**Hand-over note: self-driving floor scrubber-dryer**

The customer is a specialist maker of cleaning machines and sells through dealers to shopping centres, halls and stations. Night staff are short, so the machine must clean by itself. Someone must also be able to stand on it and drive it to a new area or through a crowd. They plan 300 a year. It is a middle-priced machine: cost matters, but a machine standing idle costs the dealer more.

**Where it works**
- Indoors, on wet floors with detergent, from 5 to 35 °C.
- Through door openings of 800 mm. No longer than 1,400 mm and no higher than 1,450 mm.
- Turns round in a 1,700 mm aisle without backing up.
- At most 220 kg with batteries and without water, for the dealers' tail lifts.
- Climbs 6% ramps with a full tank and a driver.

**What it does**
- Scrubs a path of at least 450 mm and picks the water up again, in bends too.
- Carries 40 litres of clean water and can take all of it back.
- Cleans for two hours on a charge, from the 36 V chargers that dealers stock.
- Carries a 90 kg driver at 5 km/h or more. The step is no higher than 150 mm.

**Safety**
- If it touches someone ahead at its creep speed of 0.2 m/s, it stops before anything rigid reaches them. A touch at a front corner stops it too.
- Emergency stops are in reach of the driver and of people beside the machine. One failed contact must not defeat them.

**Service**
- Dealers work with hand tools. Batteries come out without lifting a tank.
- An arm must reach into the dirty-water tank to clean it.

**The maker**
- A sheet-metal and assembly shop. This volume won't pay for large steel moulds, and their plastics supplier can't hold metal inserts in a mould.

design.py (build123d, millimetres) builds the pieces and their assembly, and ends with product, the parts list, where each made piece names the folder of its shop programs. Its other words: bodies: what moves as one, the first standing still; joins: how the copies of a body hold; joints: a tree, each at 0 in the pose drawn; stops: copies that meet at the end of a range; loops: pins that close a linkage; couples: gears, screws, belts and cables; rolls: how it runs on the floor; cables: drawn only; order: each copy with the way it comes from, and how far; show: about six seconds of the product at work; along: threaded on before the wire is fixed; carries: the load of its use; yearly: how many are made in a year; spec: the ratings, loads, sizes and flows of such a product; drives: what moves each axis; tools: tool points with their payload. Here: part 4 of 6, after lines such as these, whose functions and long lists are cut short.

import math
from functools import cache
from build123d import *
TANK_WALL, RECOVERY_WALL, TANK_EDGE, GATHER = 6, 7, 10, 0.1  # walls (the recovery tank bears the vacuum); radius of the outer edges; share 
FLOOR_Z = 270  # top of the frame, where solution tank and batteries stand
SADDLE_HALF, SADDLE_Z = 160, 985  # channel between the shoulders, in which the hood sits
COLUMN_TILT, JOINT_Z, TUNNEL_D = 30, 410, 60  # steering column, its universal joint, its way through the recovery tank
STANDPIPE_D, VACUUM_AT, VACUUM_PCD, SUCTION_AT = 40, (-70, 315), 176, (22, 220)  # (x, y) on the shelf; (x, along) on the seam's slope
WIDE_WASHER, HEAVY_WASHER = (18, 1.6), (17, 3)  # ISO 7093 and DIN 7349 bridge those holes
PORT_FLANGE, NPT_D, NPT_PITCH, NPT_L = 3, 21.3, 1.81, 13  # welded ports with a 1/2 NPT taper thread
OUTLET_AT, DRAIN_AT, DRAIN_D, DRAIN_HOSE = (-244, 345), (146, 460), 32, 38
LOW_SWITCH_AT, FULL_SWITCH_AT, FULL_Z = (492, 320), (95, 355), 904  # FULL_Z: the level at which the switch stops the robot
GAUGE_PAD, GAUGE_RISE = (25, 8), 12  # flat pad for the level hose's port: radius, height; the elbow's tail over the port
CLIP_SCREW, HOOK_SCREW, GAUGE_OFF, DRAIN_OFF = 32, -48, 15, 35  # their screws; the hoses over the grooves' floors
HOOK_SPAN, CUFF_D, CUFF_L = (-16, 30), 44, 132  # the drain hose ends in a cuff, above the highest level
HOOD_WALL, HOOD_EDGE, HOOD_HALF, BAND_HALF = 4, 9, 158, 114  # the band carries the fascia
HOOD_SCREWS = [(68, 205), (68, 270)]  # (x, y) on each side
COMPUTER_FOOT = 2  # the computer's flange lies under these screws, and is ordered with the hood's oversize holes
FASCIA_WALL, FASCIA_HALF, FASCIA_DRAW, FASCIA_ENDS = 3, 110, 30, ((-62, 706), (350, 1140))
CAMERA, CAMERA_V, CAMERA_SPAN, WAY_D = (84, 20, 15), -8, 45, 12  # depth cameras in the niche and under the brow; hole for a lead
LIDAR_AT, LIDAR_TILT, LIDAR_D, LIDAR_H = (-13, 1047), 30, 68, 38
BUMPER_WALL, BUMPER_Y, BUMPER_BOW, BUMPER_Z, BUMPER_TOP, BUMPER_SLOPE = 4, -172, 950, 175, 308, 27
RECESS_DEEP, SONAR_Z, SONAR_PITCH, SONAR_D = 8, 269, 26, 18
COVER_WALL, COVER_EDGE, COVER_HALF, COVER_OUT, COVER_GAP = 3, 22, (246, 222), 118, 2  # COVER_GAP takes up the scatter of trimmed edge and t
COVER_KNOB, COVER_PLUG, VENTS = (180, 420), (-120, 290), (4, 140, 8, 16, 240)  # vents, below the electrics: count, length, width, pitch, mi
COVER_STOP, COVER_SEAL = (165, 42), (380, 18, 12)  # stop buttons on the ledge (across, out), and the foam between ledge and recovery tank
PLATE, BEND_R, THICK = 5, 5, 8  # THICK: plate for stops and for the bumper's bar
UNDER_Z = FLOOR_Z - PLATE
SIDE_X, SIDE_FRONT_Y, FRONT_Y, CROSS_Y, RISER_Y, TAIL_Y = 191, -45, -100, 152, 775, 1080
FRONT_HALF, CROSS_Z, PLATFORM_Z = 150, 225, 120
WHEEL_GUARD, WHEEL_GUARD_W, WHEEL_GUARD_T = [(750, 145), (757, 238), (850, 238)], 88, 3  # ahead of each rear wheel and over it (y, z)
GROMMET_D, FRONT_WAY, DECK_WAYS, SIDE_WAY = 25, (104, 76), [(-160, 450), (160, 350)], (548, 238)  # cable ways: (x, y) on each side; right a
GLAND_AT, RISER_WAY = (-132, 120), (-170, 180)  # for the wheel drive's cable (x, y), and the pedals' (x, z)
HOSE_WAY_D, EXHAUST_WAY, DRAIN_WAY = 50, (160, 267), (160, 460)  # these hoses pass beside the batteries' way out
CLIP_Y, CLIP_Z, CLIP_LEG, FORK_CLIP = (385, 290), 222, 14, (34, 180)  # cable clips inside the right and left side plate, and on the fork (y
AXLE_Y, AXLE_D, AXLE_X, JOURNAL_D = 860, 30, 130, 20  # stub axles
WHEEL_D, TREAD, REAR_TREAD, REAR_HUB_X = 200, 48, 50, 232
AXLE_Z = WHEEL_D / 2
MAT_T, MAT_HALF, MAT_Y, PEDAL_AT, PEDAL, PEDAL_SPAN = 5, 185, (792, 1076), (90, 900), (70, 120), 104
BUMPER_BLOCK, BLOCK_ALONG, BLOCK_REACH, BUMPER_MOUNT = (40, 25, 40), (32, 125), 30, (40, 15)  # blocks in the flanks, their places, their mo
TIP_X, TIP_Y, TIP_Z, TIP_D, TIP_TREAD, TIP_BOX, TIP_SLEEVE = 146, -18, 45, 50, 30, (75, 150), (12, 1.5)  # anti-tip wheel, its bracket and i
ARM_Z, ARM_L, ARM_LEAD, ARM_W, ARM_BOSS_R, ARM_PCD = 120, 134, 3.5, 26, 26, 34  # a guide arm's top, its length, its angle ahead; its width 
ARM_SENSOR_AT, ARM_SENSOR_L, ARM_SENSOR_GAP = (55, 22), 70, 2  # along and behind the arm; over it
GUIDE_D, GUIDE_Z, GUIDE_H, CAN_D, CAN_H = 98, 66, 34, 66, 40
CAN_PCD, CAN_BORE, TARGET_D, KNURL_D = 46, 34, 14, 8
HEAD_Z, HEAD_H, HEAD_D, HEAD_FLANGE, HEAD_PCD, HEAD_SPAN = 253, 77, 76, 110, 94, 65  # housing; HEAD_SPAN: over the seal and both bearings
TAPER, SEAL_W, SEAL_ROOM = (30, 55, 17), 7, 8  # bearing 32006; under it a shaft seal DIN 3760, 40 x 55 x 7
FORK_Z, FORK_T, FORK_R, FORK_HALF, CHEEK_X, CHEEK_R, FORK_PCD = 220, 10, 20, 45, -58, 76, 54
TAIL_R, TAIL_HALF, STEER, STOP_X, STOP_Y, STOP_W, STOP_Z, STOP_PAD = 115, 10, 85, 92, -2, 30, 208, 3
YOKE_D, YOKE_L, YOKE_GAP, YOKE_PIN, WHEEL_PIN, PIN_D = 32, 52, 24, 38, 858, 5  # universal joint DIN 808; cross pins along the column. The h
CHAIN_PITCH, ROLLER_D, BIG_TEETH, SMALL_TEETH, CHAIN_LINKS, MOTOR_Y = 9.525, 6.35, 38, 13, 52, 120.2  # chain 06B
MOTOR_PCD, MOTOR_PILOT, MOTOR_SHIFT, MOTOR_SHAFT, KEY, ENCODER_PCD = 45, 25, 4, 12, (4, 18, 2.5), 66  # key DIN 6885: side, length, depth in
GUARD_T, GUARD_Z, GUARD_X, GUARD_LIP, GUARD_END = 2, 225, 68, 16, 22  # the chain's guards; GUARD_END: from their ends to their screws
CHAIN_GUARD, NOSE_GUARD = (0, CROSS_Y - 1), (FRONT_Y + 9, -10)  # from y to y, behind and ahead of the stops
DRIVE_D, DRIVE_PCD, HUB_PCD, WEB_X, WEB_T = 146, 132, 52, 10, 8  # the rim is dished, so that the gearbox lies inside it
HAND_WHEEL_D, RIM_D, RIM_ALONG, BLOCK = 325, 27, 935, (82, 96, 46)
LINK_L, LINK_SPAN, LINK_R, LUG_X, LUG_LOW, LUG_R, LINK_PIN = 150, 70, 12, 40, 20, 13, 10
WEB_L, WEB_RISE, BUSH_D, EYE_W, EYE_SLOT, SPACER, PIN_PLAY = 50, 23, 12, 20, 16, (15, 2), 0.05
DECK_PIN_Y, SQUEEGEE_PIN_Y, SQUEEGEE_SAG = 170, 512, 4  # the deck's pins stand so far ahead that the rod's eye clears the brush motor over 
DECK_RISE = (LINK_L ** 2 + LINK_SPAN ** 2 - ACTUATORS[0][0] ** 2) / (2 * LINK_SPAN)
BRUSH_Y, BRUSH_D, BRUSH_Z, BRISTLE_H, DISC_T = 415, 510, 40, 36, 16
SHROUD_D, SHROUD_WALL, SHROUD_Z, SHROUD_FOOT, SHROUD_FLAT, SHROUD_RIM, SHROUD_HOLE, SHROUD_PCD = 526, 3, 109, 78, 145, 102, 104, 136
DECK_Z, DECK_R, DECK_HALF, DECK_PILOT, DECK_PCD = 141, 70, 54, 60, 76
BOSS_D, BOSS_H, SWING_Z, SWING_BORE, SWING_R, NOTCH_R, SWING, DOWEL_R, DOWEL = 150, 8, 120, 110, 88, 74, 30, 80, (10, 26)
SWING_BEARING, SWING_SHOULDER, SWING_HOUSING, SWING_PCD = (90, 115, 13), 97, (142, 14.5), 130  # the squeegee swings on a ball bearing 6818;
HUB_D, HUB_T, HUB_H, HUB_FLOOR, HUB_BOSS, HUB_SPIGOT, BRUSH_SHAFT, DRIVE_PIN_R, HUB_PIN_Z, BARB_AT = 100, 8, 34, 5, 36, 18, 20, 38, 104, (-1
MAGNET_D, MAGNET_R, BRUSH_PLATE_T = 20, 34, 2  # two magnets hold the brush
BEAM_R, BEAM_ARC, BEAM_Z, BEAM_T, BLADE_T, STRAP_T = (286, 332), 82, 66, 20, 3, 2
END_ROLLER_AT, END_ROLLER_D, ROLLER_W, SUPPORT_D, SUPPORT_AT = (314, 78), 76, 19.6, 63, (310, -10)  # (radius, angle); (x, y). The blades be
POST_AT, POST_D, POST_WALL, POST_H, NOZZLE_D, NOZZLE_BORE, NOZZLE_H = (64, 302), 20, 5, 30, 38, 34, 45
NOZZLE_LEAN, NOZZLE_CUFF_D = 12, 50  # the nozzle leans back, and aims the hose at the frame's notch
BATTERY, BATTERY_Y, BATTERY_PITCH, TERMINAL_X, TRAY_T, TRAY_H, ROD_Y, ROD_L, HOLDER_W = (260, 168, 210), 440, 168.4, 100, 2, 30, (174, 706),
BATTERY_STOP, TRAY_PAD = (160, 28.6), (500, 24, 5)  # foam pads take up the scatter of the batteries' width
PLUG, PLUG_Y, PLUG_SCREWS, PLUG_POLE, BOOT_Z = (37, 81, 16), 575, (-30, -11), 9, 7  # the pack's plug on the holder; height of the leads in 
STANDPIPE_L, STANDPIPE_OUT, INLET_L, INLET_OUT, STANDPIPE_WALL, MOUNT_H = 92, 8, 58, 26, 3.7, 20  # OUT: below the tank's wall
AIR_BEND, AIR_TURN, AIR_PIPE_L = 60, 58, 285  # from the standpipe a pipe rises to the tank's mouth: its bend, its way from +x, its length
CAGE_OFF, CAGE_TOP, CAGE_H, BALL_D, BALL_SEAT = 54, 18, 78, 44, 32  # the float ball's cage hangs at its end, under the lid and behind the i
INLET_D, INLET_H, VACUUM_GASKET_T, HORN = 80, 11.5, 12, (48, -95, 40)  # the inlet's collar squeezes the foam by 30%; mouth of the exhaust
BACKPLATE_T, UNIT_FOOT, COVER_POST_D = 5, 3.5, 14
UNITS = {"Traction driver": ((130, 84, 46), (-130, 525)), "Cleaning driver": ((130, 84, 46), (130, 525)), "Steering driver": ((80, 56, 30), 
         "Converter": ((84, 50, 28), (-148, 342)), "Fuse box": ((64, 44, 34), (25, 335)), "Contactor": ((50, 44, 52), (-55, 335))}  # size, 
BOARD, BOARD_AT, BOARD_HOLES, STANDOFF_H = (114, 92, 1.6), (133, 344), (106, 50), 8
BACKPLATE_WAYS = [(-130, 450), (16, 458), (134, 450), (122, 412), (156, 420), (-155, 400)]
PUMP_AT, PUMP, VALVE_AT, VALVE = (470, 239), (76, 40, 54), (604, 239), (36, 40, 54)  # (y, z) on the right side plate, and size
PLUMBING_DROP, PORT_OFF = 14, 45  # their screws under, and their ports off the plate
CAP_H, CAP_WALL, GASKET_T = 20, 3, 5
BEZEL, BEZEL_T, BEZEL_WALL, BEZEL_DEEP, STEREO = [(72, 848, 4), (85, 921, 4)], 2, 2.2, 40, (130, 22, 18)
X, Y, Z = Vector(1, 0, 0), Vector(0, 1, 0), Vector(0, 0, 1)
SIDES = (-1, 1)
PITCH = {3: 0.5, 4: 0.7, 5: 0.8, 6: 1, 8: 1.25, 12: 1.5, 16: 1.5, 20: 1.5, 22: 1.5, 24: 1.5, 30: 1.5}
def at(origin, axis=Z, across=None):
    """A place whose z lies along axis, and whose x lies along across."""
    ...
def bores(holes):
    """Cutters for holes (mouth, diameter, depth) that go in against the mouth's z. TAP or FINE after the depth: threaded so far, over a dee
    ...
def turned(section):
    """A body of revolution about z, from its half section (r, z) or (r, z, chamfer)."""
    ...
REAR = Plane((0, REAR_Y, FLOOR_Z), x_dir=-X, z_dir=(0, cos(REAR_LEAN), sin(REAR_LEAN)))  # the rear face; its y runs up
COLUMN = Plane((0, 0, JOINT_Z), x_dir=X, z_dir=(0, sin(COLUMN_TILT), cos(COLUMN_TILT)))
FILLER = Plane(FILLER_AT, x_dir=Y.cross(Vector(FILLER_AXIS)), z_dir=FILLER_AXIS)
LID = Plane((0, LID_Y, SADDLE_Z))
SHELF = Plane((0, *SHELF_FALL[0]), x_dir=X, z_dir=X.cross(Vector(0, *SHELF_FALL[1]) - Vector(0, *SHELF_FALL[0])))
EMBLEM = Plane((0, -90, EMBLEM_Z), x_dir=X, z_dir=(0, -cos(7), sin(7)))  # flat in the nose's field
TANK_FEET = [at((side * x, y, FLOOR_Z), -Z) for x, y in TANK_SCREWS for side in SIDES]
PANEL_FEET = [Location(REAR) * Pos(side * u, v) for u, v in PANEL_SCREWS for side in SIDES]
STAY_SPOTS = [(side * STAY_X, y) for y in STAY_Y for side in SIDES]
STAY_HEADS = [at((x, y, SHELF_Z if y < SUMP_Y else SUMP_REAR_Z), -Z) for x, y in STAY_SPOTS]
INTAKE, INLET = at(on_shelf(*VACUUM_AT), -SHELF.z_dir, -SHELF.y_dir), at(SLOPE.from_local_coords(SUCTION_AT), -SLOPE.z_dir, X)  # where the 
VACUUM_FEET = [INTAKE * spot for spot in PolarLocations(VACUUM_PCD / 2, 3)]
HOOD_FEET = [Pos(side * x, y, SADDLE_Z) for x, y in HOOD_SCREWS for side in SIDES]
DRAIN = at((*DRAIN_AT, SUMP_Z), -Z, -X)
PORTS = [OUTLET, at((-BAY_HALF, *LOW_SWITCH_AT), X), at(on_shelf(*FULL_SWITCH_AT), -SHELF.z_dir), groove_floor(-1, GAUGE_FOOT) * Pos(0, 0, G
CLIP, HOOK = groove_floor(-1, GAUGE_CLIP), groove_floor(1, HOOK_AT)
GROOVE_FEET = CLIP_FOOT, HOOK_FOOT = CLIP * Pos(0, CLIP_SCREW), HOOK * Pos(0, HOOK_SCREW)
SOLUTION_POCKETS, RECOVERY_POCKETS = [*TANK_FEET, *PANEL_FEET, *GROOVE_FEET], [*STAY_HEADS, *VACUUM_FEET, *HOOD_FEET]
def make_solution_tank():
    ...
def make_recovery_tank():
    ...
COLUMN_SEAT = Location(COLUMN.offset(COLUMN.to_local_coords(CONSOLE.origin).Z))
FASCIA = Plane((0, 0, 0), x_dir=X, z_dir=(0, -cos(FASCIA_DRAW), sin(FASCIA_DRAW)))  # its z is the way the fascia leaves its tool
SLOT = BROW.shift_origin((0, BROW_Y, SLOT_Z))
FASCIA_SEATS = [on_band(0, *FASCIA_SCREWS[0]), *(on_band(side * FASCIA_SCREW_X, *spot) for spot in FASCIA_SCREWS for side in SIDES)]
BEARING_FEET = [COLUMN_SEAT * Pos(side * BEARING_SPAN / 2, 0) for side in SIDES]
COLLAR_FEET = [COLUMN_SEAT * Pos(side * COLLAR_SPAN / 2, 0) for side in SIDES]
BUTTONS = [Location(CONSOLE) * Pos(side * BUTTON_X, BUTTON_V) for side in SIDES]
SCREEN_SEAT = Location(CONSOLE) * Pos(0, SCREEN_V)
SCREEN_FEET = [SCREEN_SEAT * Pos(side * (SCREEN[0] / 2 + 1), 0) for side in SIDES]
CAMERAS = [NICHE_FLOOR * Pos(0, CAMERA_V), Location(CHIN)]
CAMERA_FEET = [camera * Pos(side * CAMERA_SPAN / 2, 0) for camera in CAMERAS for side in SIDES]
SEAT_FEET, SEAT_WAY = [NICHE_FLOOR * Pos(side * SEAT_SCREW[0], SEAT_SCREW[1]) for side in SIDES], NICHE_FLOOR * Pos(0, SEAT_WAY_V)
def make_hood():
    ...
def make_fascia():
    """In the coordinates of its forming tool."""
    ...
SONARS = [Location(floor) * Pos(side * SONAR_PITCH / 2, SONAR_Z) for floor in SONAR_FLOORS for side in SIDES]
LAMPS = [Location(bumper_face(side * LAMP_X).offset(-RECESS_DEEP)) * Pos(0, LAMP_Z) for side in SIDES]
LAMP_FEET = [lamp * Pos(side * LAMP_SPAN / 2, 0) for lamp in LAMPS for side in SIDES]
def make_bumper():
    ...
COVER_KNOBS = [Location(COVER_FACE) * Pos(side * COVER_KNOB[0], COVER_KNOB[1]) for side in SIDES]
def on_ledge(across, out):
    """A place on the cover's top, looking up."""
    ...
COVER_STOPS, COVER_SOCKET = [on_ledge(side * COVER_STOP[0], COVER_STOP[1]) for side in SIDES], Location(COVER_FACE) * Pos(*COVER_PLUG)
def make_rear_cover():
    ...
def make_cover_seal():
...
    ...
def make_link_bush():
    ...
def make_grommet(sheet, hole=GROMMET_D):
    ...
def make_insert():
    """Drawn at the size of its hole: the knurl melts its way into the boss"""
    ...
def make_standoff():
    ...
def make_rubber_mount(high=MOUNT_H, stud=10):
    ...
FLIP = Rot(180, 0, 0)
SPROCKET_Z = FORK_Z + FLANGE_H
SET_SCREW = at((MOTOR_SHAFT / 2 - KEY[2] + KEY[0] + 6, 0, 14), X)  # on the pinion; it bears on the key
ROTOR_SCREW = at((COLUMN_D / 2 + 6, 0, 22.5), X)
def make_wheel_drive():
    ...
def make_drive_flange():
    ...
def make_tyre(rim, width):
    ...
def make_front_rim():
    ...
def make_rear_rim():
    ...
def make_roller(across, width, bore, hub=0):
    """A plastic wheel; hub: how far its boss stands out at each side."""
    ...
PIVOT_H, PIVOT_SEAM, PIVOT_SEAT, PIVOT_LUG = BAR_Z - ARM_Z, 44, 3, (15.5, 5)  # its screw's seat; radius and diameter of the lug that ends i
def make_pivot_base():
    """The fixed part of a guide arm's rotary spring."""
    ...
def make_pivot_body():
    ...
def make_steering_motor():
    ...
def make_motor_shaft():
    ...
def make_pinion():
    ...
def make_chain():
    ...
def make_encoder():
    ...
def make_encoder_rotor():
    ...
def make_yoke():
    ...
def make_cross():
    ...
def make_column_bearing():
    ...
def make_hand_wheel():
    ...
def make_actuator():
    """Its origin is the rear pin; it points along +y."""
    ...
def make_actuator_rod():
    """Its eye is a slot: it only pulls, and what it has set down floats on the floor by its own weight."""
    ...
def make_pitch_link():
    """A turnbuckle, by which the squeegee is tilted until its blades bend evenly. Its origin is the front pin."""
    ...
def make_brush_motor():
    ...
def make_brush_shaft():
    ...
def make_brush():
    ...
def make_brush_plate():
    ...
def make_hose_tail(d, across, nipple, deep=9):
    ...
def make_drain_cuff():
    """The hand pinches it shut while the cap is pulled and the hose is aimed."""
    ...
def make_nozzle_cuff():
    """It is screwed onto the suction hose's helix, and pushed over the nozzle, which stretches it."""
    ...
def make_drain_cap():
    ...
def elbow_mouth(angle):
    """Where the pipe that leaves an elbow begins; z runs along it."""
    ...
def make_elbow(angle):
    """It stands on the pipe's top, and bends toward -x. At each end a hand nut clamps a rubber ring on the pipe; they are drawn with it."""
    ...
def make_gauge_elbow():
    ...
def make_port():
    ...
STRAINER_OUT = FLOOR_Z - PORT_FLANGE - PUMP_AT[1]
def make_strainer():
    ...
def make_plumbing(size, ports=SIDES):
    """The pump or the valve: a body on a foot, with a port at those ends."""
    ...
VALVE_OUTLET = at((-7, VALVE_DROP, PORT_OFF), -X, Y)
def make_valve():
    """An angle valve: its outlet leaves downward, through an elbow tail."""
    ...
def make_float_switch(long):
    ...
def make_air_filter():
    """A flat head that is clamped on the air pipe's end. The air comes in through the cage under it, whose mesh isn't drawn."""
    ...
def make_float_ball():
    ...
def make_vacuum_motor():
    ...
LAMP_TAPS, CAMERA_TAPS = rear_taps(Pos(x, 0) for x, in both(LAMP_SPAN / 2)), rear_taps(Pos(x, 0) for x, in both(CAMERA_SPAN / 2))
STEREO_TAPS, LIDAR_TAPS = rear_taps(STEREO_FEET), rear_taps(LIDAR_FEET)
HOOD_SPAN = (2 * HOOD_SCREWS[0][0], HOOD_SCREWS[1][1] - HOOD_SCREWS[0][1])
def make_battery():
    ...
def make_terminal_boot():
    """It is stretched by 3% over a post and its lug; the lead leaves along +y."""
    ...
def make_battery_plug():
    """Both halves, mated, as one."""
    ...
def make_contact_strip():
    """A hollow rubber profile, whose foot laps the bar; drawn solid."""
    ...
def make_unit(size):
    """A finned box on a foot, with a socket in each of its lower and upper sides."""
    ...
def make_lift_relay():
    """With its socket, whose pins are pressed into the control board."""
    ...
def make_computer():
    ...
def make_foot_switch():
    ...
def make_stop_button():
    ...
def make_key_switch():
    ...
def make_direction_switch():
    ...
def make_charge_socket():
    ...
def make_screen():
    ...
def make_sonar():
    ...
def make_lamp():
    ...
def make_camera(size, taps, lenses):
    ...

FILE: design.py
def make_lidar():
    r = LIDAR_D / 2
    return bought([turned([(0, 0), (r, 0, 1), (r, 10), (r - 1.5, 10), (r - 1.5, 26), (r, 26), (r, LIDAR_H, 3), (20, LIDAR_H), (20, LIDAR_H - 1), (0, LIDAR_H - 1)])], bores(LIDAR_TAPS))


# ---------------------------------------------------------------- where each copy stands

def upright(x, y=0, z=0):
    """For a plate drawn in (y, z); its thickness runs from x to +x."""
    return at((x, y, z), X, Y)


def crosswise(y, x=0):
    """For a plate drawn in (x, z); its thickness runs from y to -y."""
    return at((x, y, 0), -Y, X)


def lifted(spots, rise):
    return [spot * Pos(0, 0, rise) for spot in spots]


def behind(spots, wall):
    """Places on the far side of a wall, looking away from it."""
    return [spot * Pos(0, 0, -wall) * FLIP for spot in spots]


def outward(pins, x):
    """Places on both ends of each pin, looking out."""
    return [at(pin + X * side * x, X * side, Y) for pin in pins for side in SIDES]


def toward(start, end):
    """A place at start whose y points at end."""
    return at(start, X.cross(end - start), X)


HERE = Location()
FRONT_PINS = [Vector(0, DECK_PIN_Y, DECK_Z + PLATE + LUG_LOW - DECK_RISE), Vector(0, SQUEEGEE_PIN_Y, SWING_Z + PLATE + LUG_LOW)]  # lower pins of the deck's lift and the squeegee's
REAR_PINS = [Vector(0, DECK_LUG_Y, DECK_Z + PLATE + LUG_LOW), Vector(0, CARRIER_LUG_Y, BEAM_Z + BEAM_T + POST_H + PLATE + LUG_LOW)]
UP = Z * LINK_SPAN
PINS = [pin for front, rear in zip(FRONT_PINS, REAR_PINS) for pin in (front, front + UP, rear, rear + UP)]
LINKS = [toward(PINS[k], PINS[k + 2]) * Rot(0, turn, 0) for k, turn in ((0, 180), (1, 0), (4, 180))]  # the deck's two, and the squeegee's lower one
BUSHED_PINS = [PINS[k] for k in (0, 2, 1, 3, 4, 6)]
FORK, FRONT_HUB, JOINT = Pos(0, 0, FORK_Z), upright(0, 0, AXLE_Z), Vector(0, 0, JOINT_Z)
DRIVE, PINION = FORK * Location(CHEEK), Pos(0, MOTOR_Y, SPROCKET_Z)
REAR_HUBS = outward([Vector(0, AXLE_Y, AXLE_Z)], REAR_HUB_X)
TIP_HUBS = outward([Vector(0, TIP_Y, TIP_Z)], (TIP_X + PLATE + SIDE_X) / 2)
CANS = [arm * Pos(ARM_L, 0) for arm in ARMS]
HEAD, TAPERS = Pos(0, 0, HEAD_Z), [Pos(0, 0, HEAD_Z + SEAL_ROOM), Pos(0, 0, HEAD_Z + HEAD_SPAN) * FLIP]
MOTOR_SEAT = Pos(0, MOTOR_Y, FLOOR_Z + PLATE)
DECK = Pos(0, BRUSH_Y, 0)
DECK_TOP, SWING_SEAT, DISC, BEAM = (DECK * Pos(0, 0, z) for z in (DECK_Z + PLATE, SWING_Z + PLATE, DISC_Z, BEAM_Z))
ROLLER_SEATS = [*(BEAM * Pos(0, 0, BEAM_T) * spot for spot in END_ROLLERS), *(BEAM * spot for spot in SUPPORTS)]
BACK = Location(REAR.offset(BACKPLATE_T))
BOARD_POSTS = [BACK * Pos(*BOARD_AT) * Pos(*foot) for foot in BOARD_FEET]
COVER_POSTS = [BACK * Pos(*spot) for spot in both(*COVER_KNOB)]
BATTERY_TOP, BATTERIES = TRAY_Z + TRAY_T + BATTERY[2], [Pos(0, BATTERY_Y + k * BATTERY_PITCH, TRAY_Z + TRAY_T) for k in (-1, 0, 1)]
BOOTS = [battery * Pos(side * TERMINAL_X, 0, BATTERY[2]) * Rot(0, 0, turn) for battery, turns in zip(BATTERIES, ((0, 0), (0, 180), (180, 180))) for side, turn in zip(SIDES, turns)]
PACK_PLUG = Pos(0, PLUG_Y, BATTERY_TOP + PLATE)
AIR_ELBOW = Location(SHELF.shift_origin(INTAKE.position)) * Pos(0, 0, STANDPIPE_L - STANDPIPE_OUT) * Rot(0, 0, AIR_TURN + 180)
AIR_PIPE = AIR_ELBOW * elbow_mouth(AIR_BEND)
SHUT_OFF = AIR_ELBOW * Pos((elbow_mouth(AIR_BEND) * Pos(0, 0, AIR_PIPE_L)).position) * Rot(0, 0, 90)
BALL, BALL_RISE = SHUT_OFF * Pos(0, CAGE_OFF, CAGE_TOP + BALL_D / 2 - CAGE_H), CAGE_H - BALL_D / 2 - math.sqrt(BALL_D ** 2 - BALL_SEAT ** 2) / 2
ELBOW, CUFF = INLET * FLIP * Pos(0, 0, INLET_L - INLET_OUT), HOOK * at((0, HOOK_SPAN[0] - 4, DRAIN_OFF), Y)
BARB = DECK * Pos(*BARB_AT, SHROUD_Z)
NOZZLE = BEAM * Pos(0, BEAM_MID, BEAM_T) * Rot(-NOZZLE_LEAN, 0, 0)
PUMP_SEAT, VALVE_SEAT = (at((-SIDE_X - PLATE, *spot), -X, Y) for spot in (PUMP_AT, VALVE_AT))
FITTINGS, VACUUM = lifted(PORTS, PORT_FLANGE), INTAKE * Pos(0, 0, MOUNT_H)
CABLE_CLIPS = [*(at((side * SIDE_X, y, CLIP_Z), -X * side, Z) for side, y in zip(SIDES, CLIP_Y)), at((CHEEK_X - FORK_T, *FORK_CLIP), -X, -Z)]  # for both actuators, the brush motor and the wheel drive
TIP_BOLTS = outward([Vector(0, TIP_Y, TIP_Z)], SIDE_X + PLATE)
STAY_FEET = [Pos(*spot, FLOOR_Z) for spot in STAY_SPOTS]
ROD_FEET, TENSION_BOLTS = [Pos(0, y, TRAY_Z) for y in ROD_Y], behind([MOTOR_SEAT * foot for foot in TENSION_FEET], 2 * PLATE)
SIDE_WAYS = [upright(x, *SIDE_WAY) for x in (-SIDE_X - PLATE, SIDE_X)]
WELL = Location(SLOT.offset(3 - BEZEL_DEEP))
STOP_BUTTONS, SOCKET = [Location(REAR) * spot for spot in COVER_STOPS], Location(REAR) * COVER_SOCKET

PLACES = {
    "Solution tank": [HERE], "Recovery tank": [HERE], "Hood": [HERE], "Fascia": [Location(FASCIA)], "Bumper": [HERE], "Rear cover": [Location(REAR)],
    "Floor plate": [Pos(0, 0, UNDER_Z)], "Side plate": [upright(-SIDE_X - PLATE), upright(SIDE_X)], "Front member": [crosswise(FRONT_Y + PLATE)],
    "Cross member": [crosswise(CROSS_Y + PLATE)], "Platform": [HERE], "Wheel guard": [Pos(x, 0) for x in (-SIDE_X - PLATE - WHEEL_GUARD_W, SIDE_X + PLATE)],
    "Stub axle": outward([Vector(0, AXLE_Y, AXLE_Z)], AXLE_X),
    "Frame lug": [upright(x, DECK_PIN_Y, FRONT_PINS[0].Z) for x in (-LUG_X - PLATE, LUG_X)],
    "Stop plate": [crosswise(STOP_Y - STOP_PAD, x) for x, in both(STOP_X + STOP_W / 2)], "Stop pad": [crosswise(STOP_Y, x) for x, in both(STOP_X + STOP_W / 2)],
    "Grommet": [*(Pos(*spot, UNDER_Z) for spot in (*both(*FRONT_WAY), *DECK_WAYS)), *SIDE_WAYS, at((RISER_WAY[0], RISER_Y, RISER_WAY[1]), Y)],
    "Hose grommet": [Pos(*DRAIN_WAY, UNDER_Z)], "Exhaust grommet": [Pos(*EXHAUST_WAY, UNDER_Z)], "Edge trim": [Pos(0, 0, UNDER_Z)], "Cable gland": [Pos(*GLAND_AT, UNDER_Z) * FLIP],
    "Cable clip": CABLE_CLIPS[1:2], "Twin clip": CABLE_CLIPS[::2], "Cable screw": [clip * Pos(CLIP_LEG, 0, 1.5) for clip in CABLE_CLIPS],
    "Mat": [Pos(0, 0, PLATFORM_Z)], **{name: [Pos(*spot, PLATFORM_Z)] for name, spot in zip(("Accelerator", "Foot switch"), both(*PEDAL_AT))}, "Pedal screw": [Pos(*spot, PLATFORM_Z + 3) for spot in PEDAL_FEET],
    "Bumper bar": [HERE], "Contact strip": [HERE], "Bumper block": BLOCKS, "Bumper mount": BUMPER_MOUNTS, "Mount washer": MOUNT_FEET, "Mount screw": lifted(MOUNT_FEET, WIDE_WASHER[1]),
    "Sonar": SONARS, "Sonar nut": behind(SONARS, BUMPER_WALL), "Lamp": LAMPS, "Lamp screw": behind(LAMP_FEET, BUMPER_WALL),

    "Rear rim": lifted(REAR_HUBS, REAR_TREAD / 2), "Rear tyre": lifted(REAR_HUBS, REAR_TREAD / 2), "Axle spacer": lifted(REAR_HUBS, 14),
    **dict.fromkeys(("Wheel bearing inner", "Wheel bearing outer"), [hub * Pos(0, 0, rise) for hub in REAR_HUBS for rise in (0, REAR_TREAD - 14)]),
    "Washer": lifted(REAR_HUBS, REAR_TREAD), "Axle screw": lifted(REAR_HUBS, REAR_TREAD + 2),

    "Right tip bracket": [HERE], "Left tip bracket": [HERE], **dict.fromkeys(("Guide arm", "Pivot base", "Pivot body"), ARMS), "Pivot screw": behind(ARMS, -PIVOT_SEAT),
    "Tip wheel": TIP_HUBS, "Tip sleeve": lifted(TIP_HUBS, -TIP_SLEEVE_L / 2), "Tip axle": TIP_BOLTS, "Tip nut": behind(TIP_BOLTS, TIP_SLEEVE_L + 2 * PLATE),
    "Arm screw": behind([arm * foot for arm in ARMS for foot in ARM_FEET], THICK), "Arm sensor": lifted(ARM_SENSOR_SEATS, ARM_Z + ARM_SENSOR_GAP - BAR_TOP), "Arm sensor nut": ARM_SENSOR_SEATS,
    "Roller can": CANS, "Can screw": behind([can * foot for can in CANS for foot in CAN_FEET], THICK),
    **dict.fromkeys(("Roller sensor", "Sensor nut"), [can * SENSOR_SEAT for can in CANS]),
    **dict.fromkeys(("Roller bearing inner", "Roller bearing outer"), [can * Pos(0, 0, rise) for can in CANS for rise in (0, CAN_BORE - 8)]),
    "Roller shaft": CANS, "Guide roller": lifted(CANS, GUIDE_Z + GUIDE_H / 2 - ARM_Z),

    "Head housing": [HEAD], "Shaft seal": [HEAD], "Head screw": lifted(circle_of(HEAD_PCD, 4), FLOOR_Z), "Taper cone": TAPERS, "Taper cup": TAPERS, "Lock nut": [Pos(0, 0, HEAD_Z + HEAD_SPAN)],
    "Encoder": [Pos(0, 0, HEAD_Z + HEAD_H)], "Encoder rotor": [Pos(0, 0, HEAD_Z + HEAD_H)], "Encoder screw": lifted(circle_of(ENCODER_PCD, 3, 90), HEAD_Z + HEAD_H + 4),
    "Spindle": [FORK], "Fork": [FORK], "Chain wheel": [Pos(0, 0, SPROCKET_Z)], "Fork screw": lifted(circle_of(FORK_PCD, 4), SPROCKET_Z + PLATE),
    "Wheel drive": [DRIVE], "Drive flange": [DRIVE], "Drive screw": behind([DRIVE * spot for spot in circle_of(DRIVE_PCD, 4)], FORK_T),
    "Front rim": [FRONT_HUB], "Front tyre": [FRONT_HUB], "Wheel screw": lifted([FRONT_HUB * spot for spot in circle_of(HUB_PCD, 4)], WEB_X + WEB_T),
    **dict.fromkeys(("Steering motor", "Motor shaft"), [MOTOR_SEAT]), "Motor screw": behind([MOTOR_SEAT * spot for spot in circle_of(MOTOR_PCD, 4)], PLATE),
    "Motor plate": lifted([MOTOR_SEAT], -PLATE), "Tension washer": TENSION_BOLTS, "Tension screw": lifted(TENSION_BOLTS, 1.6),
    "Right chain guard": [HERE], "Left chain guard": [HERE], "Right nose guard": [HERE], "Left nose guard": [HERE],
    "Guard screw": behind([Pos(*spot, UNDER_Z) for spot in GUARD_FEET], GUARD_T),
    "Pinion": [PINION], "Key": [PINION], "Set screw": [PINION * SET_SCREW, Pos(0, 0, HEAD_Z + HEAD_H) * ROTOR_SCREW], "Chain": [Pos(0, 0, SPROCKET_Z)],
    "Yoke": [Pos(JOINT), Location(COLUMN) * FLIP * Rot(0, 0, 90)], "Cross": [Location(COLUMN)], "Column": [Location(COLUMN.offset(YOKE_GAP))],
    "Cross pin": [at(JOINT - Z * YOKE_PIN, Y), *(at(COLUMN.offset(along).origin, X) for along in (YOKE_PIN, WHEEL_PIN))],
    "Column bearing": [COLUMN_SEAT], "Bearing screw": lifted(BEARING_FEET, 6), "Column collar": [COLUMN_SEAT], "Collar screw": lifted(COLLAR_FEET, FASCIA_WALL),
    "Hand wheel": [Location(COLUMN.offset(RIM_ALONG))],

    "Link": LINKS, "Link pin": [at(pin, X) for pin in PINS], "Link bush": outward(BUSHED_PINS, LINK_X - 1), "Circlip": outward(PINS, CLIP_X + 0.05),
    "Pitch link": [toward(PINS[5], PINS[7]) * Pos(x, 0) for x, in both(LINK_X + (PLATE - 1) / 2)],
    "Lug": [upright(x, pin.Y, pin.Z) for pin in (REAR_PINS[0], FRONT_PINS[1], REAR_PINS[1]) for x in (-LUG_X - PLATE, LUG_X)],
    "Eye spacer": outward([PINS[k] for k in (1, 2, 5, 6)], (EYE_W + 0.5) / 2),
    **{name: [toward(front + UP, rear)] for name, front, rear in zip(("Actuator", "Squeegee actuator"), FRONT_PINS, REAR_PINS)},
    **{name: [toward(rear, 2 * rear - front - UP)] for name, front, rear in zip(("Actuator rod", "Squeegee rod"), FRONT_PINS, REAR_PINS)},

    "Deck plate": [DECK * Pos(0, 0, DECK_Z)], "Deck boss": [DECK * Pos(0, 0, SHROUD_Z)], "Deck screw": behind([DECK * Pos(0, 0, SHROUD_Z) * spot for spot in circle_of(DECK_PCD, 4)], 0),
    "Brush motor": [DECK_TOP], "Brush shaft": [DECK_TOP], "Brush hub": [DISC], "Hub pin": [at((0, BRUSH_Y, HUB_PIN_Z), X)], "Brush": [DISC], "Brush plate": [DISC],
    "Dowel": [DECK_TOP * Pos(0, -DOWEL_R, -DOWEL[1])], "Drive lug": behind([DISC * spot for spot in LUG_SPOTS], 0), "Magnet": [DISC * spot for spot in MAGNET_SPOTS],
    "Shroud": [DECK], "Shroud screw": behind([DECK * Pos(0, 0, SHROUD_Z) * spot for spot in circle_of(SHROUD_PCD, 4)], SHROUD_WALL), "Water tail": [BARB], "Tail nut": behind([BARB], SHROUD_WALL),
    "Swing plate": [DECK * Pos(0, 0, SWING_Z)], "Swing screw": behind([SWING_SEAT * foot for foot in SWING_FEET], PLATE),
    **dict.fromkeys(("Swing housing", "Swing bearing inner", "Swing bearing outer"), [SWING_SEAT]), "Swing shim": lifted([SWING_SEAT], SWING_BEARING[2]),
    "Carrier plate": [BEAM * Pos(0, 0, BEAM_T + POST_H)], "Beam": [BEAM], "Nozzle": [NOZZLE], **dict.fromkeys(BANDS, [BEAM]),
    "Beam post": [BEAM * Pos(*spot, BEAM_T) for spot in both(*POST_AT)], "Beam knob": [BEAM * Pos(*spot, BEAM_T + POST_H + PLATE) for spot in both(*POST_AT)],
    "Strap screw": [BEAM * on_arc(radius + out * (BLADE_T + STRAP_T), angle, BEAM_T / 2, out) for radius, out in zip(BEAM_R, SIDES) for angle in STRAP_ANGLES],
    "End seal": [BEAM * BEAM_ENDS[0] * Pos(0, 0, BLADE_T) * FLIP, BEAM * BEAM_ENDS[1]], "Flap screw": lifted([BEAM * end for end in BEAM_ENDS], BLADE_T),
    "Nozzle cuff": lifted([NOZZLE], NOZZLE_H),

    "Roller screw": ROLLER_SEATS, "End roller": lifted(ROLLER_SEATS[:2], 10), "Support wheel": lifted(ROLLER_SEATS[2:], 10),

    "Insert": [*SOLUTION_POCKETS, *RECOVERY_POCKETS, *BEARING_FEET], "Tank washer": lifted(TANK_FEET, PLATE), "Tank screw": lifted(TANK_FEET, PLATE + HEAVY_WASHER[1]),
    "Small insert": [*FASCIA_SEATS, *SCREEN_FEET, *COLLAR_FEET],
    "Stay": [Pos(*spot, STAY_Z) for spot in STAY_SPOTS[:2]], "Rear stay": [Pos(*spot, STAY_Z) for spot in STAY_SPOTS[2:]], "Stay stud": lifted(STAY_HEADS, 12),
    "Stay shim": STAY_FEET, "Stay washer": behind(STAY_FEET, PLATE), "Stay screw": behind(STAY_FEET, PLATE + WIDE_WASHER[1]),
    "Port": PORTS, "Strainer": FITTINGS[:1], "Empty switch": FITTINGS[1:2], "Full switch": FITTINGS[2:3], "Gauge elbow": FITTINGS[3:], "Drain tail": [DRAIN], "Emblem plate": [Location(EMBLEM)],
    "Hose clip": [CLIP], "Drain hook": [HOOK], "Drain cuff": [CUFF], "Drain cap": lifted([CUFF], CUFF_L), "Clip washer": lifted([CLIP_FOOT, HOOK_FOOT], 5), "Clip screw": lifted([CLIP_FOOT, HOOK_FOOT], 6.6),
    "Filler cap": [Location(FILLER)], "Lid gasket": [Location(LID)], "Tank lid": [Location(LID.offset(GASKET_T))],
    "Standpipe": lifted([INTAKE], STANDPIPE_OUT - STANDPIPE_L), "Air elbow": [AIR_ELBOW], "Air pipe": [AIR_PIPE], "Air filter": [SHUT_OFF], "Float ball": [BALL], "Vacuum gasket": [INTAKE], "Rubber mount": VACUUM_FEET,
    "Inlet pipe": lifted([INLET], INLET_OUT - INLET_L), "Inlet elbow": [ELBOW], "Debris basket": [Pos((ELBOW * elbow_mouth(90)).position)],
    "Vacuum motor": [VACUUM], "Vacuum screw": lifted(VACUUM_FEET, MOUNT_H + 3),
    "Pump": [PUMP_SEAT], "Valve": [VALVE_SEAT], "Plumbing screw": [at((-SIDE_X - PLATE - 3, *foot), -X) for foot in PLUMBING_FEET],
    "Water clamp": [FITTINGS[0] * at((25, 0, STRAINER_OUT), X, Z), FITTINGS[3] * at((0, 17.5, GAUGE_RISE), Y, Z), BARB * Pos(0, 0, 16),
                    *(seat * at((side * (size[0] / 2 + 8), 0, PORT_OFF), X * side, -Y) for seat, size, side in ((PUMP_SEAT, PUMP, -1), (PUMP_SEAT, PUMP, 1), (VALVE_SEAT, VALVE, -1))),
                    VALVE_SEAT * VALVE_OUTLET * Pos(0, 0, 8)],
    "Drain clamp": [DRAIN * Pos(0, 0, 26)], "Air clamp": [INLET * Pos(0, 0, 16) * Rot(0, 0, -90), VACUUM * at(HORN, -Y, Z) * Pos(0, 0, -9)],

    "Battery tray": [Pos(0, 0, TRAY_Z)], "Tray pad": outward([Vector(0, BATTERY_Y, TRAY_Z + TRAY_H - TRAY_PAD[1] / 2)], CASE_HALF),
    "Glide strip": [Pos(*foot, FLOOR_Z) for foot in PACK_FEET], "Pack screw": [Pos(*foot, TRAY_Z + TRAY_T + THICK) for foot in PACK_FEET],
    "Battery": BATTERIES, "Terminal boot": BOOTS, "Battery holder": [Pos(0, 0, BATTERY_TOP)], "Battery plug": [PACK_PLUG], "Plug screw": [PACK_PLUG * Pos(0, y, PLUG[2]) for y in PLUG_SCREWS],
    "Battery stop": lifted(ROD_FEET, TRAY_T), "Rod nut": [*lifted(ROD_FEET, TRAY_T + THICK), *lifted(ROD_FEET, BATTERY_TOP + PLATE - TRAY_Z)], "Battery rod": lifted(ROD_FEET, ROD_L),
    "Back plate": [Location(REAR)], "Back plate washer": lifted(PANEL_FEET, BACKPLATE_T), "Back plate screw": lifted(PANEL_FEET, BACKPLATE_T + HEAVY_WASHER[1]),
    "Back plate grommet": [Location(REAR) * Pos(*way) for way in BACKPLATE_WAYS],
    **{name: [BACK * Pos(*spot)] for name, (_, spot) in UNITS.items()}, "Unit screw": [BACK * Pos(*foot, UNIT_FOOT) for feet in UNIT_FEET.values() for foot in feet],
    "Standoff": BOARD_POSTS, "Control board": [BACK * Pos(*BOARD_AT, STANDOFF_H)], "Lift relay": [BACK * Pos(*BOARD_AT, STANDOFF_H + BOARD[2])], "Board screw": lifted(BOARD_POSTS, STANDOFF_H + BOARD[2]),
    "Cover post": COVER_POSTS, "Post screw": behind(COVER_POSTS, BACKPLATE_T), "Cover knob": [Location(REAR) * knob for knob in COVER_KNOBS],
    "Stop button": STOP_BUTTONS, "Direction switch": BUTTONS[:1], "Key switch": BUTTONS[1:], "Charge socket": [SOCKET], "Panel nut": [*behind(BUTTONS, HOOD_WALL), *behind([*STOP_BUTTONS, SOCKET], COVER_WALL)],
    "Cover seal": [Location(REAR) * on_ledge(0, 1) * at((0, 0, COVER_SEAL[1] / 2), -Y, X)],
    "Screen": [SCREEN_SEAT], "Screen screw": lifted(SCREEN_FEET, 10),
    "Computer": [Pos(0, HOOD_SCREWS[0][1] + HOOD_SPAN[1] / 2, SADDLE_Z + HOOD_WALL)],
    "Hood washer": lifted(HOOD_FEET, HOOD_WALL + COMPUTER_FOOT), "Hood screw": lifted(HOOD_FEET, HOOD_WALL + COMPUTER_FOOT + HEAVY_WASHER[1]),
    "Fascia screw": lifted(FASCIA_SEATS, FASCIA_WALL), "Depth camera": CAMERAS, "Camera screw": behind(CAMERA_FEET, FASCIA_WALL),
    "Slot bezel": [Location(SLOT)], "Stereo camera": [WELL], "Stereo screw": behind([WELL * foot for foot in STEREO_FEET], 3),
    "Lidar seat": [Location(LIDAR)], "Seat screw": behind(SEAT_FEET, FASCIA_WALL), "Lidar": [Location(LIDAR)], "Lidar screw": behind([Location(LIDAR) * foot for foot in LIDAR_FEET], 5),
}


def copies(name, piece=None):
    """The piece at each of its places; a screw is made from its row of SCREWS."""
    piece = piece or make_screw(*SCREWS[name])
    return [place * piece for place in PLACES[name]]


if __name__ == "__main__":
    assembly = Compound(children=[
        *copies("Solution tank", make_solution_tank()),  # Solution tank
        *copies("Recovery tank", make_recovery_tank()),  # Recovery tank
        *copies("Hood", make_hood()),  # Hood
        *copies("Fascia", make_fascia()),  # Fascia
        *copies("Bumper", make_bumper()),  # Bumper
        *copies("Rear cover", make_rear_cover()),  # Rear cover
        *copies("Floor plate", make_floor_plate()),  # Floor plate
        *copies("Side plate", make_side_plate()),  # Side plate
        *copies("Front member", make_front_member()),  # Front member
        *copies("Cross member", make_cross_member()),  # Cross member
        *copies("Platform", make_platform()),  # Platform
        *copies("Wheel guard", make_wheel_guard()),  # Wheel guard
        *copies("Stub axle", make_stub_axle()),  # Stub axle
        *copies("Frame lug", make_frame_lug()),  # Frame lug
        *copies("Stop plate", make_stop_plate()),  # Stop plate
        *copies("Stop pad", make_stop_pad()),  # Stop pad
        *copies("Grommet", make_grommet(PLATE)),  # Grommet
        *copies("Hose grommet", make_grommet(PLATE, HOSE_WAY_D)),  # Hose grommet
        *copies("Exhaust grommet", make_grommet(PLATE, HOSE_WAY_D)),  # Exhaust grommet
        *copies("Edge trim", make_edge_trim()),  # Edge trim
        *copies("Cable gland", make_gland()),  # Cable gland
        *copies("Cable clip", make_cable_clip(8)),  # Cable clip
        *copies("Twin clip", make_cable_clip(10)),  # Twin clip
        *copies("Mat", make_mat()),  # Mat
        *copies("Foot switch", make_foot_switch()),  # Foot switch
        *copies("Accelerator", make_foot_switch()),  # Accelerator
        *copies("Bumper bar", make_bumper_bar()),  # Bumper bar
        *copies("Contact strip", make_contact_strip()),  # Contact strip
        *copies("Bumper block", make_bumper_block()),  # Bumper block
        *copies("Bumper mount", make_rubber_mount(*BUMPER_MOUNT)),  # Bumper mount
        *copies("Mount washer", make_wide_washer()),  # Mount washer
        *copies("Sonar", make_sonar()),  # Sonar
        *copies("Sonar nut", rod(24, 0, 4, SONAR_D)),  # Sonar nut
        *copies("Lamp", make_lamp()),  # Lamp
        *copies("Rear rim", make_rear_rim()),  # Rear rim
        *copies("Rear tyre", make_tyre(150, REAR_TREAD)),  # Rear tyre
        *copies("Axle spacer", make_axle_spacer()),  # Axle spacer
        *copies("Wheel bearing inner", make_inner_ring(JOURNAL_D, 28.6, 14)),  # Wheel bearing inner
        *copies("Wheel bearing outer", make_outer_ring(28.6, 47, 14)),  # Wheel bearing outer
        *copies("Washer", rod(24, 0, 2, 8.4)),  # Washer
        *copies("Right tip bracket", make_tip_bracket(-1)),  # Right tip bracket
        *copies("Left tip bracket", make_tip_bracket()),  # Left tip bracket
        *copies("Guide arm", make_guide_arm()),  # Guide arm
        *copies("Pivot base", make_pivot_base()),  # Pivot base
        *copies("Pivot body", make_pivot_body()),  # Pivot body
        *copies("Tip wheel", make_roller(TIP_D, TIP_TREAD, TIP_SLEEVE[0] + 0.25, 4.5)),  # Tip wheel
        *copies("Tip sleeve", make_tip_sleeve()),  # Tip sleeve
        *copies("Tip nut", make_nyloc(8, 13, 6.8, 9.2)),  # Tip nut
        *copies("Arm sensor", rod(12, 0, ARM_SENSOR_L)),  # Arm sensor
        *copies("Arm sensor nut", make_nut(12, 18, 6)),  # Arm sensor nut
        *copies("Roller can", make_roller_can()),  # Roller can
        *copies("Roller sensor", rod(8, -24.5, 15.5)),  # Roller sensor
        *copies("Sensor nut", make_nut(8, 13, 4)),  # Sensor nut
        *copies("Roller bearing inner", make_inner_ring(10, 15.1, 8)),  # Roller bearing inner
        *copies("Roller bearing outer", make_outer_ring(15.1, 26, 8)),  # Roller bearing outer
        *copies("Roller shaft", make_roller_shaft()),  # Roller shaft
        *copies("Guide roller", make_roller(GUIDE_D, GUIDE_H, KNURL_D)),  # Guide roller
        *copies("Head housing", make_head_housing()),  # Head housing
        *copies("Taper cone", make_taper_cone()),  # Taper cone
        *copies("Taper cup", make_taper_cup()),  # Taper cup
        *copies("Shaft seal", make_shaft_seal()),  # Shaft seal
        *copies("Lock nut", make_lock_nut()),  # Lock nut
        *copies("Encoder", make_encoder()),  # Encoder
        *copies("Encoder rotor", make_encoder_rotor()),  # Encoder rotor
        *copies("Spindle", make_spindle()),  # Spindle
        *copies("Fork", make_fork()),  # Fork
        *copies("Chain wheel", make_chain_wheel()),  # Chain wheel
        *copies("Wheel drive", make_wheel_drive()),  # Wheel drive
        *copies("Drive flange", make_drive_flange()),  # Drive flange
        *copies("Front rim", make_front_rim()),  # Front rim
        *copies("Front tyre", make_tyre(160, TREAD)),  # Front tyre
        *copies("Steering motor", make_steering_motor()),  # Steering motor
        *copies("Motor shaft", make_motor_shaft()),  # Motor shaft
        *copies("Motor plate", make_motor_plate()),  # Motor plate
        *copies("Tension washer", rod(12, 0, 1.6, 6.4)),  # Tension washer
        *copies("Pinion", make_pinion()),  # Pinion
        *copies("Key", make_key()),  # Key
        *copies("Set screw", make_set_screw()),  # Set screw
        *copies("Chain", make_chain()),  # Chain
        *copies("Right chain guard", make_guard(CHAIN_GUARD, -1)),  # Right chain guard
        *copies("Left chain guard", make_guard(CHAIN_GUARD)),  # Left chain guard
        *copies("Right nose guard", make_guard(NOSE_GUARD, -1)),  # Right nose guard
        *copies("Left nose guard", make_guard(NOSE_GUARD)),  # Left nose guard
        *copies("Yoke", make_yoke()),  # Yoke
        *copies("Cross", make_cross()),  # Cross
        *copies("Column", make_column()),  # Column
        *copies("Cross pin", make_spring_pin(PIN_D, YOKE_D)),  # Cross pin
        *copies("Column bearing", make_column_bearing()),  # Column bearing
        *copies("Column collar", make_column_collar()),  # Column collar
        *copies("Hand wheel", make_hand_wheel()),  # Hand wheel
        *copies("Link", make_link()),  # Link
        *copies("Pitch link", make_pitch_link()),  # Pitch link
        *copies("Link pin", make_link_pin()),  # Link pin
        *copies("Link bush", make_link_bush()),  # Link bush
        *copies("Circlip", make_circlip()),  # Circlip
        *copies("Lug", make_lug()),  # Lug
        *copies("Eye spacer", make_eye_spacer()),  # Eye spacer
        *copies("Actuator", make_actuator()),  # Actuator
        *copies("Actuator rod", make_actuator_rod()),  # Actuator rod
        *copies("Squeegee actuator", make_actuator()),  # Squeegee actuator
        *copies("Squeegee rod", make_actuator_rod()),  # Squeegee rod
        *copies("Deck plate", make_deck_plate()),  # Deck plate
        *copies("Deck boss", make_deck_boss()),  # Deck boss
        *copies("Brush motor", make_brush_motor()),  # Brush motor
        *copies("Brush shaft", make_brush_shaft()),  # Brush shaft
        *copies("Brush hub", make_brush_hub()),  # Brush hub
        *copies("Hub pin", make_spring_pin(6, HUB_BOSS)),  # Hub pin
        *copies("Magnet", rod(MAGNET_D - 0.1, 0, HUB_T)),  # Magnet
        *copies("Brush", make_brush()),  # Brush
        *copies("Brush plate", make_brush_plate()),  # Brush plate
        *copies("Dowel", make_dowel(*DOWEL)),  # Dowel
        *copies("Shroud", make_shroud()),  # Shroud
        *copies("Water tail", make_hose_tail(12, 17, 12)),  # Water tail
        *copies("Tail nut", make_nut(12, 15, 2.8)),  # Tail nut
        *copies("Swing plate", make_swing_plate()),  # Swing plate
        *copies("Swing housing", make_swing_housing()),  # Swing housing
        *copies("Swing shim", make_swing_shim()),  # Swing shim
        *copies("Swing bearing inner", make_inner_ring(SWING_BEARING[0], 99, SWING_BEARING[2])),  # Swing bearing inner
        *copies("Swing bearing outer", make_outer_ring(99, *SWING_BEARING[1:])),  # Swing bearing outer
        *copies("Carrier plate", make_carrier_plate()),  # Carrier plate
        *copies("Beam", make_beam()),  # Beam
        *copies("Nozzle", make_nozzle()),  # Nozzle
        *copies("Nozzle cuff", make_nozzle_cuff()),  # Nozzle cuff
        *copies("Front blade", make_band("Front blade")),  # Front blade
        *copies("Rear blade", make_band("Rear blade")),  # Rear blade
        *copies("Front strap", make_band("Front strap")),  # Front strap
        *copies("Rear strap", make_band("Rear strap")),  # Rear strap
        *copies("End seal", make_end_seal()),  # End seal
        *copies("Beam post", make_beam_post()),  # Beam post
        *copies("Beam knob", make_star_knob(40, 8, 50)),  # Beam knob
        *copies("Roller screw", make_shoulder_screw()),  # Roller screw
        *copies("End roller", make_roller(END_ROLLER_D, ROLLER_W, 10.2)),  # End roller
        *copies("Support wheel", make_roller(SUPPORT_D, ROLLER_W, 10.2)),  # Support wheel
        *copies("Insert", make_insert()),  # Insert
        *copies("Small insert", rod(5, -HOOD_WALL, 0, 4)),  # Small insert
        *copies("Stay", make_stay()),  # Stay
        *copies("Rear stay", make_stay(STAY_L[1])),  # Rear stay
        *copies("Stay shim", make_wide_washer()),  # Stay shim
        *copies("Stay washer", make_wide_washer()),  # Stay washer
        *copies("Tank washer", make_heavy_washer()),  # Tank washer
        *copies("Back plate washer", make_heavy_washer()),  # Back plate washer
        *copies("Hood washer", make_heavy_washer()),  # Hood washer
        *copies("Stay stud", rod(6, -24, 0)),  # Stay stud
        *copies("Port", make_port()),  # Port
        *copies("Strainer", make_strainer()),  # Strainer
        *copies("Gauge elbow", make_gauge_elbow()),  # Gauge elbow
        *copies("Drain tail", make_hose_tail(DRAIN_D, 38, DRAIN_D, RECOVERY_WALL)),  # Drain tail
        *copies("Empty switch", make_float_switch(64)),  # Empty switch
        *copies("Full switch", make_float_switch(round(FULL_Z - PORTS[2].position.Z + PORT_FLANGE + 23))),  # Full switch
        *copies("Emblem plate", make_emblem_plate()),  # Emblem plate
        *copies("Hose clip", make_hose_clip()),  # Hose clip
        *copies("Drain hook", make_drain_hook()),  # Drain hook
        *copies("Drain cuff", make_drain_cuff()),  # Drain cuff
        *copies("Drain cap", make_drain_cap()),  # Drain cap
        *copies("Clip washer", rod(12, 0, 1.6, 6.4)),  # Clip washer
        *copies("Filler cap", make_cap()),  # Filler cap
        *copies("Lid gasket", make_lid_gasket()),  # Lid gasket
        *copies("Tank lid", make_tank_lid()),  # Tank lid
        *copies("Standpipe", make_standpipe()),  # Standpipe
        *copies("Air elbow", make_elbow(AIR_BEND)),  # Air elbow
        *copies("Air pipe", make_air_pipe()),  # Air pipe
        *copies("Air filter", make_air_filter()),  # Air filter
        *copies("Float ball", make_float_ball()),  # Float ball
        *copies("Inlet pipe", make_inlet_pipe()),  # Inlet pipe
        *copies("Inlet elbow", make_elbow(90)),  # Inlet elbow
        *copies("Debris basket", make_debris_basket()),  # Debris basket
        *copies("Vacuum gasket", make_vacuum_gasket()),  # Vacuum gasket
        *copies("Rubber mount", make_rubber_mount()),  # Rubber mount
        *copies("Vacuum motor", make_vacuum_motor()),  # Vacuum motor
        *copies("Pump", make_plumbing(PUMP)),  # Pump
        *copies("Valve", make_valve()),  # Valve
        *copies("Water clamp", make_hose_clamp(16, 12)),  # Water clamp
        *copies("Drain clamp", make_hose_clamp(DRAIN_HOSE, DRAIN_D)),  # Drain clamp
        *copies("Air clamp", make_hose_clamp(44, STANDPIPE_D)),  # Air clamp
        *copies("Battery tray", make_battery_tray()),  # Battery tray
        *copies("Glide strip", make_glide()),  # Glide strip
        *copies("Tray pad", make_tray_pad()),  # Tray pad
        *copies("Battery", make_battery()),  # Battery
        *copies("Terminal boot", make_terminal_boot()),  # Terminal boot
        *copies("Battery plug", make_battery_plug()),  # Battery plug
        *copies("Battery holder", make_battery_holder()),  # Battery holder
        *copies("Battery stop", make_battery_stop()),  # Battery stop
        *copies("Rod nut", make_nut(8, 13, 6.8)),  # Rod nut
        *copies("Battery rod", rod(8, -ROD_L, 0)),  # Battery rod
        *copies("Back plate", make_back_plate()),  # Back plate
        *copies("Back plate grommet", make_grommet(BACKPLATE_T)),  # Back plate grommet
        *copies("Traction driver", make_unit(UNITS["Traction driver"][0])),  # Traction driver
        *copies("Cleaning driver", make_unit(UNITS["Cleaning driver"][0])),  # Cleaning driver
        *copies("Steering driver", make_unit(UNITS["Steering driver"][0])),  # Steering driver
        *copies("Converter", make_unit(UNITS["Converter"][0])),  # Converter
        *copies("Fuse box", make_unit(UNITS["Fuse box"][0])),  # Fuse box
        *copies("Branch fuse box", make_unit(UNITS["Branch fuse box"][0])),  # Branch fuse box
        *copies("Contactor", make_unit(UNITS["Contactor"][0])),  # Contactor
        *copies("Standoff", make_standoff()),  # Standoff
        *copies("Control board", make_control_board()),  # Control board
        *copies("Lift relay", make_lift_relay()),  # Lift relay
        *copies("Cover post", make_cover_post()),  # Cover post
        *copies("Cover knob", make_star_knob(32, 6, 16)),  # Cover knob
        *copies("Cover seal", make_cover_seal()),  # Cover seal
        *copies("Stop button", make_stop_button()),  # Stop button
        *copies("Key switch", make_key_switch()),  # Key switch
        *copies("Direction switch", make_direction_switch()),  # Direction switch
        *copies("Charge socket", make_charge_socket()),  # Charge socket
        *copies("Panel nut", make_nut(22, 26, 2.5)),  # Panel nut
        *copies("Screen", make_screen()),  # Screen
        *copies("Computer", make_computer()),  # Computer
        *copies("Depth camera", make_camera(CAMERA, CAMERA_TAPS, (-30, -10, 30))),  # Depth camera
        *copies("Slot bezel", make_slot_bezel()),  # Slot bezel

        *copies("Stereo camera", make_camera(STEREO, STEREO_TAPS, (-50, 0, 50))),  # Stereo camera
        *copies("Lidar seat", make_lidar_seat()),  # Lidar seat
        *copies("Lidar", make_lidar()),  # Lidar
        *copies("Tank screw"),  # Tank screw
        *copies("Stay screw"),  # Stay screw
        *copies("Hood screw"),  # Hood screw
        *copies("Back plate screw"),  # Back plate screw
        *copies("Post screw"),  # Post screw
        *copies("Clip screw"),  # Clip screw
        *copies("Bearing screw"),  # Bearing screw
        *copies("Collar screw"),  # Collar screw
        *copies("Vacuum screw"),  # Vacuum screw
        *copies("Arm screw"),  # Arm screw
        *copies("Can screw"),  # Can screw
        *copies("Tip axle"),  # Tip axle
        *copies("Axle screw"),  # Axle screw
        *copies("Mount screw"),  # Mount screw
        *copies("Pedal screw"),  # Pedal screw
        *copies("Head screw"),  # Head screw
        *copies("Fork screw"),  # Fork screw
        *copies("Drive screw"),  # Drive screw
        *copies("Wheel screw"),  # Wheel screw
        *copies("Motor screw"),  # Motor screw
        *copies("Encoder screw"),  # Encoder screw
        *copies("Drive lug"),  # Drive lug
        *copies("Deck screw"),  # Deck screw
        *copies("Shroud screw"),  # Shroud screw
        *copies("Strap screw"),  # Strap screw
        *copies("Plumbing screw"),  # Plumbing screw
        *copies("Unit screw"),  # Unit screw
        *copies("Board screw"),  # Board screw
        *copies("Lamp screw"),  # Lamp screw
        *copies("Camera screw"),  # Camera screw
        *copies("Stereo screw"),  # Stereo screw
        *copies("Lidar screw"),  # Lidar screw
        *copies("Guard screw"),  # Guard screw
        *copies("Cable screw"),  # Cable screw
        *copies("Fascia screw"),  # Fascia screw
        *copies("Screen screw"),  # Screen screw
        *copies("Seat screw"),  # Seat screw
        *copies("Pivot screw"),  # Pivot screw
        *copies("Swing screw"),  # Swing screw
        *copies("Tension screw"),  # Tension screw
        *copies("Pack screw"),  # Pack screw
        *copies("Plug screw"),  # Plug screw
        *copies("Flap screw"),  # Flap screw
    ])


# ---------------------------------------------------------------- the product

def every(*names):
    return [f"{name}-{k + 1}" for name in names for k in range(len(PLACES[name]))]


def some(name, *numbers):
    return [f"{name}-{k}" for k in numbers]


def xyz(vector):
    return [round(value, 4) + 0 for value in Vector(vector)]


def made(material, finish, *names, **words):
    return {name: {"folder": name.lower().replace(" ", "_"), "material": material, "finish": finish, **words} for name in names}


def unit(what, material, finish, grams, threads=(), **words):
    return {"bought": what, "material": material, "finish": finish, "grams": grams, **({"threads": list(threads)} if threads else {}), **words}


def thread(d, start, end, male=False, place=HERE, pitch=None):
    return {"male": male, "d": d, "pitch": pitch or PITCH[d], "from": xyz((place * Pos(0, 0, start)).position), "to": xyz((place * Pos(0, 0, end)).position)}


def taps(holes):
    return [thread(d, 0, -depth, place=mouth) for mouth, d, depth in holes]


def joined(how, first, second):
    """Pairs the copies off; a single second copy takes them all."""
    return [[one, second[k * len(second) // len(first)], how] for k, one in enumerate(first)]


def hinge(name, on, moves, place, axis=None, **words):
    place = place if isinstance(place, Location) else at(place, axis)
    return {"name": name, "type": "hinge", "on": on, "moves": moves, "at": xyz(place.position), "axis": xyz(Plane(place).z_dir), **words}


def put(names, way, travel=None):
    """They come from that way; a list of ways is a path, from their place outward."""
    words = {"path": [xyz(move) for move in way]} if isinstance(way, list) else {"from": xyz(Vector(way).normalized()), "travel": travel or Vector(way).length}
    return [{"put": [names] if isinstance(names, str) else names, **words}]


def fit(names, travel=None, sense=1):
    """Each copy comes along its own axis; those that come the same way share a step."""
    ways = {}
    for copy in every(names) if isinstance(names, str) else names:
        name, k = copy.rsplit("-", 1)
        ways.setdefault((*xyz(Plane(PLACES[name][int(k) - 1]).z_dir * sense), travel or SCREWS[name][2] + 5), []).append(copy)
    return [step for (*way, length), group in ways.items() for step in put(group, tuple(way), length)]


def group(name, first, *steps):
    """A sub-assembly that is built aside."""
    return [{"group": name, "steps": [{"put": first}, *(step for more in steps for step in more)]}]


LIFT_UNITS = [("Actuator", "Actuator rod"), ("Squeegee actuator", "Squeegee rod")]
STEEL, DARK, GREY, YELLOW = "mild steel S235", "#34373b paint", "#8e9296 plastic", "#f5c800 plastic"
PIECES = {
    **made("HDPE", GREY, "Solution tank", "Recovery tank"), **made("HDPE", "#44484d plastic", "Hood"), **made("HDPE", "black plastic", "Standpipe", "Air pipe", "Inlet pipe"), **made("HDPE", "#c9cbcd plastic", "Emblem plate"),
    **made("ABS", "#7d8186 plastic", "Fascia"), **made("ABS", "#44484d plastic", "Bumper", "Rear cover"), **made("ABS", "black plastic", "Shroud", "Slot bezel", "Bumper block"),
    **made(STEEL, DARK, "Floor plate", "Side plate", "Front member", "Cross member", "Platform", "Stub axle", "Frame lug", "Stop plate", "Bumper bar", "Wheel guard", "Right tip bracket", "Left tip bracket",
           "Right chain guard", "Left chain guard", "Right nose guard", "Left nose guard", "Link", "Lug", "Deck plate", "Swing plate", "Carrier plate", "Battery tray", "Battery holder"),
